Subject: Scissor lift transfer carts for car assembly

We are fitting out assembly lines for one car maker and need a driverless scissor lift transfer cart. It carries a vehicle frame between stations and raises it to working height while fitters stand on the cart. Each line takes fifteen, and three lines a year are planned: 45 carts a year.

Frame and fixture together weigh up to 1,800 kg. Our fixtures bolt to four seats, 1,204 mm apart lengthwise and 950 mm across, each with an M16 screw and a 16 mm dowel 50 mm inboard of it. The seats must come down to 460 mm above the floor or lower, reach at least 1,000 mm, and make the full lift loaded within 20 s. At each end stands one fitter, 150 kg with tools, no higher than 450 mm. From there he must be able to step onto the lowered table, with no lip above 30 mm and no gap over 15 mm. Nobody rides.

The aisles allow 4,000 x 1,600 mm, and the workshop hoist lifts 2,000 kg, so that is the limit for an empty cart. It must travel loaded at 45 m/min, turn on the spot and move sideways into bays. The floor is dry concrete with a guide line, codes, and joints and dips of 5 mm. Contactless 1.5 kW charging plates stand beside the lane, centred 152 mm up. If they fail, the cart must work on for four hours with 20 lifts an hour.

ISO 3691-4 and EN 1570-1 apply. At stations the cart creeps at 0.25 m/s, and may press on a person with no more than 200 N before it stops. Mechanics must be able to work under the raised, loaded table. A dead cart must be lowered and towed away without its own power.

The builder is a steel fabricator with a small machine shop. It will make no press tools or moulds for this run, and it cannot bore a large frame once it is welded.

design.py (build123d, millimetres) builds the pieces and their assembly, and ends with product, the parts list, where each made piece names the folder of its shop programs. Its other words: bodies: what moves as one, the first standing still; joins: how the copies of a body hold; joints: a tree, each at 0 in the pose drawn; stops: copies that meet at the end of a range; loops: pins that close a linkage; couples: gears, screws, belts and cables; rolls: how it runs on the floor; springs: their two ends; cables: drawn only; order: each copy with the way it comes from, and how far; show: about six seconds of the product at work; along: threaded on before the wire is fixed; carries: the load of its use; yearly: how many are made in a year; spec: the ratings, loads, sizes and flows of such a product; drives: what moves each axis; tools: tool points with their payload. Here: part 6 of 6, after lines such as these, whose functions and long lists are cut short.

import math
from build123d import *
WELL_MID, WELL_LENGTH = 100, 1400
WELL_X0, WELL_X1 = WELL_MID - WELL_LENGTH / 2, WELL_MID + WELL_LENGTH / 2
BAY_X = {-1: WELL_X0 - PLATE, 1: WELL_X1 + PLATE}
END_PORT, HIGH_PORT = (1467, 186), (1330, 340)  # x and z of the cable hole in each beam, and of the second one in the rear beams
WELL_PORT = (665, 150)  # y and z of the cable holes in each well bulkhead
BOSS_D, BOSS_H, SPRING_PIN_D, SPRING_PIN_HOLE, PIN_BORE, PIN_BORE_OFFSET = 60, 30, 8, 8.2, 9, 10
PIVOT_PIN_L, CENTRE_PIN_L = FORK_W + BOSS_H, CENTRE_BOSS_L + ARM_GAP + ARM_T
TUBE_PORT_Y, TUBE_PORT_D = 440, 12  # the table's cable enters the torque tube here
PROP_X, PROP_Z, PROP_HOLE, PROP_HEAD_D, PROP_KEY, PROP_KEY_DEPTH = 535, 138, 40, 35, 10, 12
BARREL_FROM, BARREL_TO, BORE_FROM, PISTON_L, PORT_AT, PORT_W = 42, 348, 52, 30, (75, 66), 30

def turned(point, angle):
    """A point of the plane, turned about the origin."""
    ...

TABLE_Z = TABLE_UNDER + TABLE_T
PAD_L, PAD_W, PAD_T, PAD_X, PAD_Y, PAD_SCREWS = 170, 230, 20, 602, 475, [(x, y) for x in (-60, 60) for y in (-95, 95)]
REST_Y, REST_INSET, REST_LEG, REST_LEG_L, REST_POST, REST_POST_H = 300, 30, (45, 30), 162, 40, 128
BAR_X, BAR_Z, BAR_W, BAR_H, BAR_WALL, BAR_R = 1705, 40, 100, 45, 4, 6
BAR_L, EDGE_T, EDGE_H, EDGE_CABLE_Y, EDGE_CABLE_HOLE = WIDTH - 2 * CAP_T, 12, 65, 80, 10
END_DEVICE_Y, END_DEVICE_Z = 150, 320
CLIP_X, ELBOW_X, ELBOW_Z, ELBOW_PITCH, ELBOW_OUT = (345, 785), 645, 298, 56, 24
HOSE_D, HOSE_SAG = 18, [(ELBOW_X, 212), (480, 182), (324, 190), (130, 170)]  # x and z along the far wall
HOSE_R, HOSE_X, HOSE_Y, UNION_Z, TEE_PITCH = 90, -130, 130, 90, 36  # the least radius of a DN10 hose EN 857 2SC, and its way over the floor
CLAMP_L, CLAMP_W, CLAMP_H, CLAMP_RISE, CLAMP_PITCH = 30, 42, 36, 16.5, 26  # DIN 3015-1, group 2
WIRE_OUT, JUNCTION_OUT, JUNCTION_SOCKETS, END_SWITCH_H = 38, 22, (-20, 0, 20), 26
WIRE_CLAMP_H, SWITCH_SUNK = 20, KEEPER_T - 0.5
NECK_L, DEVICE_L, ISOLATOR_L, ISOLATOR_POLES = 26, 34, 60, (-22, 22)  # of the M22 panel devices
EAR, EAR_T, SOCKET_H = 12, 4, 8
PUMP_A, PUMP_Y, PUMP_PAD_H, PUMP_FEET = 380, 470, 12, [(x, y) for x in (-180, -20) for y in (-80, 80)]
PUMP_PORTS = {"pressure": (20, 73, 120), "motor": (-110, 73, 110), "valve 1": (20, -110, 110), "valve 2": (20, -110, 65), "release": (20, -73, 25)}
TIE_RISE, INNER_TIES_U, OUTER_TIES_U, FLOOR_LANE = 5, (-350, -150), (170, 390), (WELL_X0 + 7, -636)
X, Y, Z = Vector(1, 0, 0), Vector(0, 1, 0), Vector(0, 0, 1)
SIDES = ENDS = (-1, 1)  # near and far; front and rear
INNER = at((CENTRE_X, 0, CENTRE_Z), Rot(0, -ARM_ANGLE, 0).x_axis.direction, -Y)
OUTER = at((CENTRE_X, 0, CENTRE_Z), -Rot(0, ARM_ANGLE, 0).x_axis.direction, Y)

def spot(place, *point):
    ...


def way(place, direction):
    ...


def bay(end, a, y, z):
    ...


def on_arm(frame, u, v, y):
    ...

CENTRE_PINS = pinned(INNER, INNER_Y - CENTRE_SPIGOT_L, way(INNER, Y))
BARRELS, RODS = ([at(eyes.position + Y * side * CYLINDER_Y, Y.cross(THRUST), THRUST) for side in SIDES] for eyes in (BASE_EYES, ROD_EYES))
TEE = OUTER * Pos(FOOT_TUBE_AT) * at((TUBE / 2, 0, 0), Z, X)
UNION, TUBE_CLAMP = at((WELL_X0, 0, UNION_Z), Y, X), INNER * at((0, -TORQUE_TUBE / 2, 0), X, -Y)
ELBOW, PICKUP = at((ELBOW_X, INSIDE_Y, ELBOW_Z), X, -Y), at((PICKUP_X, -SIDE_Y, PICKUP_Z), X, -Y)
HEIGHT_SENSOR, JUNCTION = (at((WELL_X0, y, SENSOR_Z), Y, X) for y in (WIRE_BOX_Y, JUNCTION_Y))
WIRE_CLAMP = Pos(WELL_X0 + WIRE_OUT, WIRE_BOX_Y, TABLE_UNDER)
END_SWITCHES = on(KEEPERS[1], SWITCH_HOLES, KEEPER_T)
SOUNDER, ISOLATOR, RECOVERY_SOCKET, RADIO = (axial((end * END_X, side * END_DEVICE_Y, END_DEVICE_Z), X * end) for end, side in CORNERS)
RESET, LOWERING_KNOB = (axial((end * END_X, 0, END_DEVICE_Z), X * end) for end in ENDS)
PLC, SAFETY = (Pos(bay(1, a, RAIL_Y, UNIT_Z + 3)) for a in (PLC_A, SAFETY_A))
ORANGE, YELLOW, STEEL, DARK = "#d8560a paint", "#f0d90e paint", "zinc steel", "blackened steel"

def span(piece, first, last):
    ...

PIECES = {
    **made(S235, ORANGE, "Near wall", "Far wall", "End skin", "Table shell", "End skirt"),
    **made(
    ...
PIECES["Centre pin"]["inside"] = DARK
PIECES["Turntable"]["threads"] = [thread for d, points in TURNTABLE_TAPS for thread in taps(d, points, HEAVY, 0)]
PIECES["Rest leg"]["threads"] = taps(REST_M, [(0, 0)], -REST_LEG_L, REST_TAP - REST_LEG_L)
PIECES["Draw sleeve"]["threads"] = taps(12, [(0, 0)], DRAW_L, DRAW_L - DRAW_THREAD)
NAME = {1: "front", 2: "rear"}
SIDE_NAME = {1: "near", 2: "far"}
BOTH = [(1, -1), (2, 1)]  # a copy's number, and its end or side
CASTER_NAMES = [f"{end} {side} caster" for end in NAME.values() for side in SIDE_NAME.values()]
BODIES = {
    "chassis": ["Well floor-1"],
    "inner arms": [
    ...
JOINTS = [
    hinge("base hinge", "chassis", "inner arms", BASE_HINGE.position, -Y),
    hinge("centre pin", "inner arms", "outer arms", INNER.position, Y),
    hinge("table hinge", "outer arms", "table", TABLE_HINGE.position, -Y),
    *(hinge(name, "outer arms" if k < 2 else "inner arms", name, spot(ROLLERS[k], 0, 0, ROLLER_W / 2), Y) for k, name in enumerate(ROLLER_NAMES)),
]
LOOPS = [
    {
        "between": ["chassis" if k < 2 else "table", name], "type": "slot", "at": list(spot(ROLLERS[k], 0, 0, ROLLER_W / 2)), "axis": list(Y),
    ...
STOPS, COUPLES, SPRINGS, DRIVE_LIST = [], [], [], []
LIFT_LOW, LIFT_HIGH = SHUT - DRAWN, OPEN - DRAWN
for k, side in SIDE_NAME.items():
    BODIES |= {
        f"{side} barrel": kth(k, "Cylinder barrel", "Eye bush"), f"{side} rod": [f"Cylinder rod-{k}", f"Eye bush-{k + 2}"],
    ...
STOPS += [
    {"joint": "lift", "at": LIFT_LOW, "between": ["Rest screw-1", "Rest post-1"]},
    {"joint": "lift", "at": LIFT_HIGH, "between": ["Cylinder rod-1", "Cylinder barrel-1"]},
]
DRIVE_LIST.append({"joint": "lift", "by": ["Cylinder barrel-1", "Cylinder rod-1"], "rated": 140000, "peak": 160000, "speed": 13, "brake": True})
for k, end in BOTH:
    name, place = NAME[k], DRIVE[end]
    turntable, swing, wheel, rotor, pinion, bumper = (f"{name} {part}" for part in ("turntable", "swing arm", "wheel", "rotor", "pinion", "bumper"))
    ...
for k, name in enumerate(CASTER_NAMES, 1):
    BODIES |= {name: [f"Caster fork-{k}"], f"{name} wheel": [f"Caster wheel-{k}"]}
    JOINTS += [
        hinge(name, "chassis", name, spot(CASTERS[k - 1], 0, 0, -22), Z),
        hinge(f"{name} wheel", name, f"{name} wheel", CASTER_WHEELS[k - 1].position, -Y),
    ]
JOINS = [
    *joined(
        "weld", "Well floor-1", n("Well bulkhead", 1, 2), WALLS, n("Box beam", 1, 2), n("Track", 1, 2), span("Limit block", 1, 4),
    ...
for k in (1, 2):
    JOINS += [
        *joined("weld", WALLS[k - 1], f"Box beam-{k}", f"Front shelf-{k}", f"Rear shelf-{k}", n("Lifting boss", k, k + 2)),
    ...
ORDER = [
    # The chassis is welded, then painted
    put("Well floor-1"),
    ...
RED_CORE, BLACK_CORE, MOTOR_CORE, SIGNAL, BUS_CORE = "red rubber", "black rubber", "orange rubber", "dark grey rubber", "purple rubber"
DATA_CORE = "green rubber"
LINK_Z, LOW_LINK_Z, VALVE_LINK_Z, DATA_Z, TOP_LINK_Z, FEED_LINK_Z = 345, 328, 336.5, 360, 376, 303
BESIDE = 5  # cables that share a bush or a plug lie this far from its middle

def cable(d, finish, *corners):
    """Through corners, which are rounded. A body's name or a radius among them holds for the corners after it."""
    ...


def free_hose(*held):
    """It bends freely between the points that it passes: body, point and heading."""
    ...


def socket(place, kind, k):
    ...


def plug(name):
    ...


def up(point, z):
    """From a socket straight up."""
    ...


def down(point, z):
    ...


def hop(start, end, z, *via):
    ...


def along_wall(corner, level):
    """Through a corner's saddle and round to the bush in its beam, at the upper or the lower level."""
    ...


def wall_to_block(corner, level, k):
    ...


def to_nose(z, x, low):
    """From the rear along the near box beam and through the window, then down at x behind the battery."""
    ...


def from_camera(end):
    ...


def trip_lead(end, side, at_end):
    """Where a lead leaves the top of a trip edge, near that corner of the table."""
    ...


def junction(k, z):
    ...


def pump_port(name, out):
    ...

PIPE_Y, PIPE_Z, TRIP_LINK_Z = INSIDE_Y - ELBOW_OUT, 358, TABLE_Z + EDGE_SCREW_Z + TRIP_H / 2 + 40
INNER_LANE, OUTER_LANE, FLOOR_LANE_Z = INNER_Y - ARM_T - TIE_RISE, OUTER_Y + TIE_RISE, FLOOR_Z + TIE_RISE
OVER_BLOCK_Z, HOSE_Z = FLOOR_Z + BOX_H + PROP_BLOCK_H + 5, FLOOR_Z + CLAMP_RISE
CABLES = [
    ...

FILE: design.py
    # Ethernet, from both cameras and the radio
    cable(
        6, DATA_CORE, *up(socket(PLC, "plc", 3), DATA_Z), *to_nose(DATA_Z, 1136, False), *along_wall(0, 1),
        (-END_PORT[0] - BESIDE, -100, END_PORT[1] + BESIDE), *from_camera(-1)[::-1],
    ),
    cable(
        6, DATA_CORE, *from_camera(1), (END_PORT[0], -90, 195), (1390, -100, LINK_Z),
        *((HIGH_PORT[0] + BESIDE, y, z) for y, z in ((-180, LINK_Z), (-340, LINK_Z), (-640, DATA_Z))), bay(1, 260, -640, DATA_Z),
        *down(socket(PLC, "plc", 4), DATA_Z),
    ),
    cable(
        6, DATA_CORE, *(spot(RADIO, 0, 0, -DEVICE_L - out) for out in (0, 25)), (1380, 40, 335), *((HIGH_PORT[0] + BESIDE, y, 335) for y in (-100, -640)),
        bay(1, 300, -640, 335), *down(socket(PLC, "plc", 5), 335),
    ),
    # For a dead cart: the hand battery's lead with the cap's loop, and the hand valve's Bowden cable
    cable(
        7, SIGNAL, *(spot(RECOVERY_SOCKET, 0, 0, -DEVICE_L - out) for out in (0, 50)), (1385, -190, DATA_Z),
        *((HIGH_PORT[0] - 4, y, z) for y, z in ((-215, DATA_Z), (-265, 347.5), (-400, 347.5))), *down(plug("recovery"), 347.5),
    ),
    cable(
        5, "black plastic", 45, *pump_port("release", 57), *((HIGH_PORT[0], y, HIGH_PORT[1]) for y in (350, 200)), (HIGH_PORT[0], 0, END_DEVICE_Z),
        spot(LOWERING_KNOB, 0, 0, -DEVICE_L),
    ),
    # The well; its leads pass over the props' blocks
    *(
        cable(
            4, SIGNAL, *(spot(switch, 0, -y, END_SWITCH_H - 6) for y in (6, WELL_PORT[0] - switch.position.Y)),
            *((x, WELL_PORT[0], OVER_BLOCK_Z) for x in over), *((x, WELL_PORT[0], WELL_PORT[1] + 3 * level) for x in (770, BAY_X[1] + 12)),
            *(bay(1, a, 630, WELL_PORT[1] + 3 * level) for a in (40, 150)), *wall_to_block(3, level, 1 + level),
        )
        for switch, level, over in zip(END_SWITCHES, (-1, 1), ((), (PROP_X - 100, PROP_X + 100)))
    ),
    cable(
        5, SIGNAL, *junction(0, 48), *((WELL_X0 + 14, REST_Y + y, 48) for y in (35, -35)), *down(spot(HEIGHT_SENSOR, 0, -32 - SOCKET_H, WIRE_OUT), 48),
    ),
    cable(
        6, SIGNAL, *junction(1, FLOOR_LANE_Z), *((x, y, FLOOR_LANE_Z) for x, y in ((FLOOR_LANE[0], 360), FLOOR_LANE, (200, FLOOR_LANE[1]))),
        (200, FLOOR_LANE[1], 120), *((x, -WELL_PORT[0], WELL_PORT[1]) for x in (260, 400)),
        *((PROP_X + x, -WELL_PORT[0], OVER_BLOCK_Z) for x in (-60, 60)), (680, -WELL_PORT[0], WELL_PORT[1]),
        bay(1, 130, -WELL_PORT[0], WELL_PORT[1]), *wall_to_block(2, -1, 0),
    ),
    cable(1, "stainless steel", spot(HEIGHT_SENSOR, 0, 32 + SOCKET_H, WIRE_OUT), "table", spot(WIRE_CLAMP, 0, 0, -WIRE_CLAMP_H)),
    # Up the far arms, and through the torque tube and the centre pin to the table's trip edges
    cable(
        5, SIGNAL, *junction(2, 40), (-450, 435, 40), (-340, 475, 120), "inner arms", on_arm(INNER, -440, -50, INNER_LANE - 2),
        on_arm(INNER, -380, 0, INNER_LANE), on_arm(INNER, -125, 0, INNER_LANE), on_arm(INNER, -90, 0, TUBE_PORT_Y),
        on_arm(INNER, -PIN_BORE_OFFSET, 0, TUBE_PORT_Y), spot(CENTRE_PINS[1], PIN_BORE_OFFSET, 0, CENTRE_PIN_L + 24), "outer arms",
        on_arm(OUTER, 60, -50, 605), on_arm(OUTER, 140, 0, OUTER_LANE), on_arm(OUTER, 420, 0, OUTER_LANE),
        "table", (-440, 607, TRIP_LINK_Z), *down(trip_lead(-1, 1, False), TRIP_LINK_Z),
    ),
    *(cable(5, SIGNAL, "table", *hop(trip_lead(*corner, False), trip_lead(*corner, True), TRIP_LINK_Z)) for corner in ((1, 1), (1, -1), (-1, -1))),
    # Oil: a steel pipe to the wall union, a hose that lies still in its clamps as far as the union between the base hinges, one from there to
    # the tee on the foot tube, and one to each cylinder. They are listed as cables
    cable(
        12, ORANGE, *pump_port("pressure", PIPE_Y - PUMP_Y - PUMP_PORTS["pressure"][1]), bay(1, 320, PIPE_Y, PIPE_Z),
        *down(spot(ELBOW, 0, 11, ELBOW_OUT), PIPE_Z),
    ),
    cable(
        HOSE_D, "black rubber", HOSE_R, spot(ELBOW, 0, -11, ELBOW_OUT), *((x, PIPE_Y, z) for x, z in HOSE_SAG), (HOSE_X, 560, HOSE_Z),
        (HOSE_X, HOSE_Y, HOSE_Z), (-380, HOSE_Y, HOSE_Z), spot(UNION, HOSE_Y, 0, 14), spot(UNION, 35, 0, 14),
    ),
    # The moving hose is clamped under the torque tube. Its spans of 650 and 585 only flex, at a radius of 120 or more, and touch nothing
    free_hose(
        ("chassis", spot(UNION, 0, 0, 38), X),
        *(("inner arms", spot(TUBE_CLAMP, end * CLAMP_L / 2, 0, CLAMP_RISE), way(INNER, X)) for end in ENDS),
        ("outer arms", spot(OUTER, -310, 78, 0), way(OUTER, turned((-1, 0), 33) + (0,))), ("outer arms", spot(TEE, 0, 0, 38), -way(TEE, Z)),
    ),
    *(
        cable(
            16, "black rubber", "outer arms", spot(TEE, side * 35, 0, 14), spot(TEE, side * 100, 0, 14), f"{SIDE_NAME[k]} barrel",
            *(spot(BARRELS[k - 1], PORT_AT[1], -side * y, PORT_AT[0]) for y in (90, PORT_W / 2)),
        )
        for k, side in BOTH
    ),
]
product = {
    "name": "Scissor lift transfer cart",
    "yearly": 45,
    "pieces": PIECES,
    "bodies": BODIES,
    "joins": JOINS,
    "joints": JOINTS,
    "stops": STOPS,
    "loops": LOOPS,
    "couples": COUPLES,
    "springs": SPRINGS,
    "drives": DRIVE_LIST,
    "rolls": {
        "along": [-1, 0, 0],
        "wheels": [
            *([f"{NAME[k]} wheel", f"Tyre-{k}"] for k in NAME), *([f"{name} wheel", f"Caster wheel-{k}"] for k, name in enumerate(CASTER_NAMES, 1)),
        ],
    },
    "tools": [{"on": "Table shell-1", "at": [WELL_MID, 0, TABLE_Z + PAD_T], "payload_kg": 1800}],
    "carries": [{"on": span("Table pad", 1, 4), "newtons": 17700}],
    "cables": CABLES,
    "order": ORDER,
    "show": [
        {"light": True, "seconds": 0.3},
        {"move": {"lift": LIFT_LOW}, "seconds": 1.5},
        {"move": {"roll": 900}, "seconds": 1.2},
        {"move": {"front steering": 90, "rear steering": 90}, "seconds": 0.7},
        {"move": {"front steering": 0, "rear steering": 0}, "seconds": 0.7},
        {"move": {"lift": LIFT_HIGH}, "seconds": 1.5},
        {"move": {"lift": 0, "roll": 0}, "seconds": 1.2},
    ],
    "spec": {"grams": 1800000, "size": [2 * (BAR_X + BAR_W / 2 + EDGE_T), None, None], "volts": 48},
}
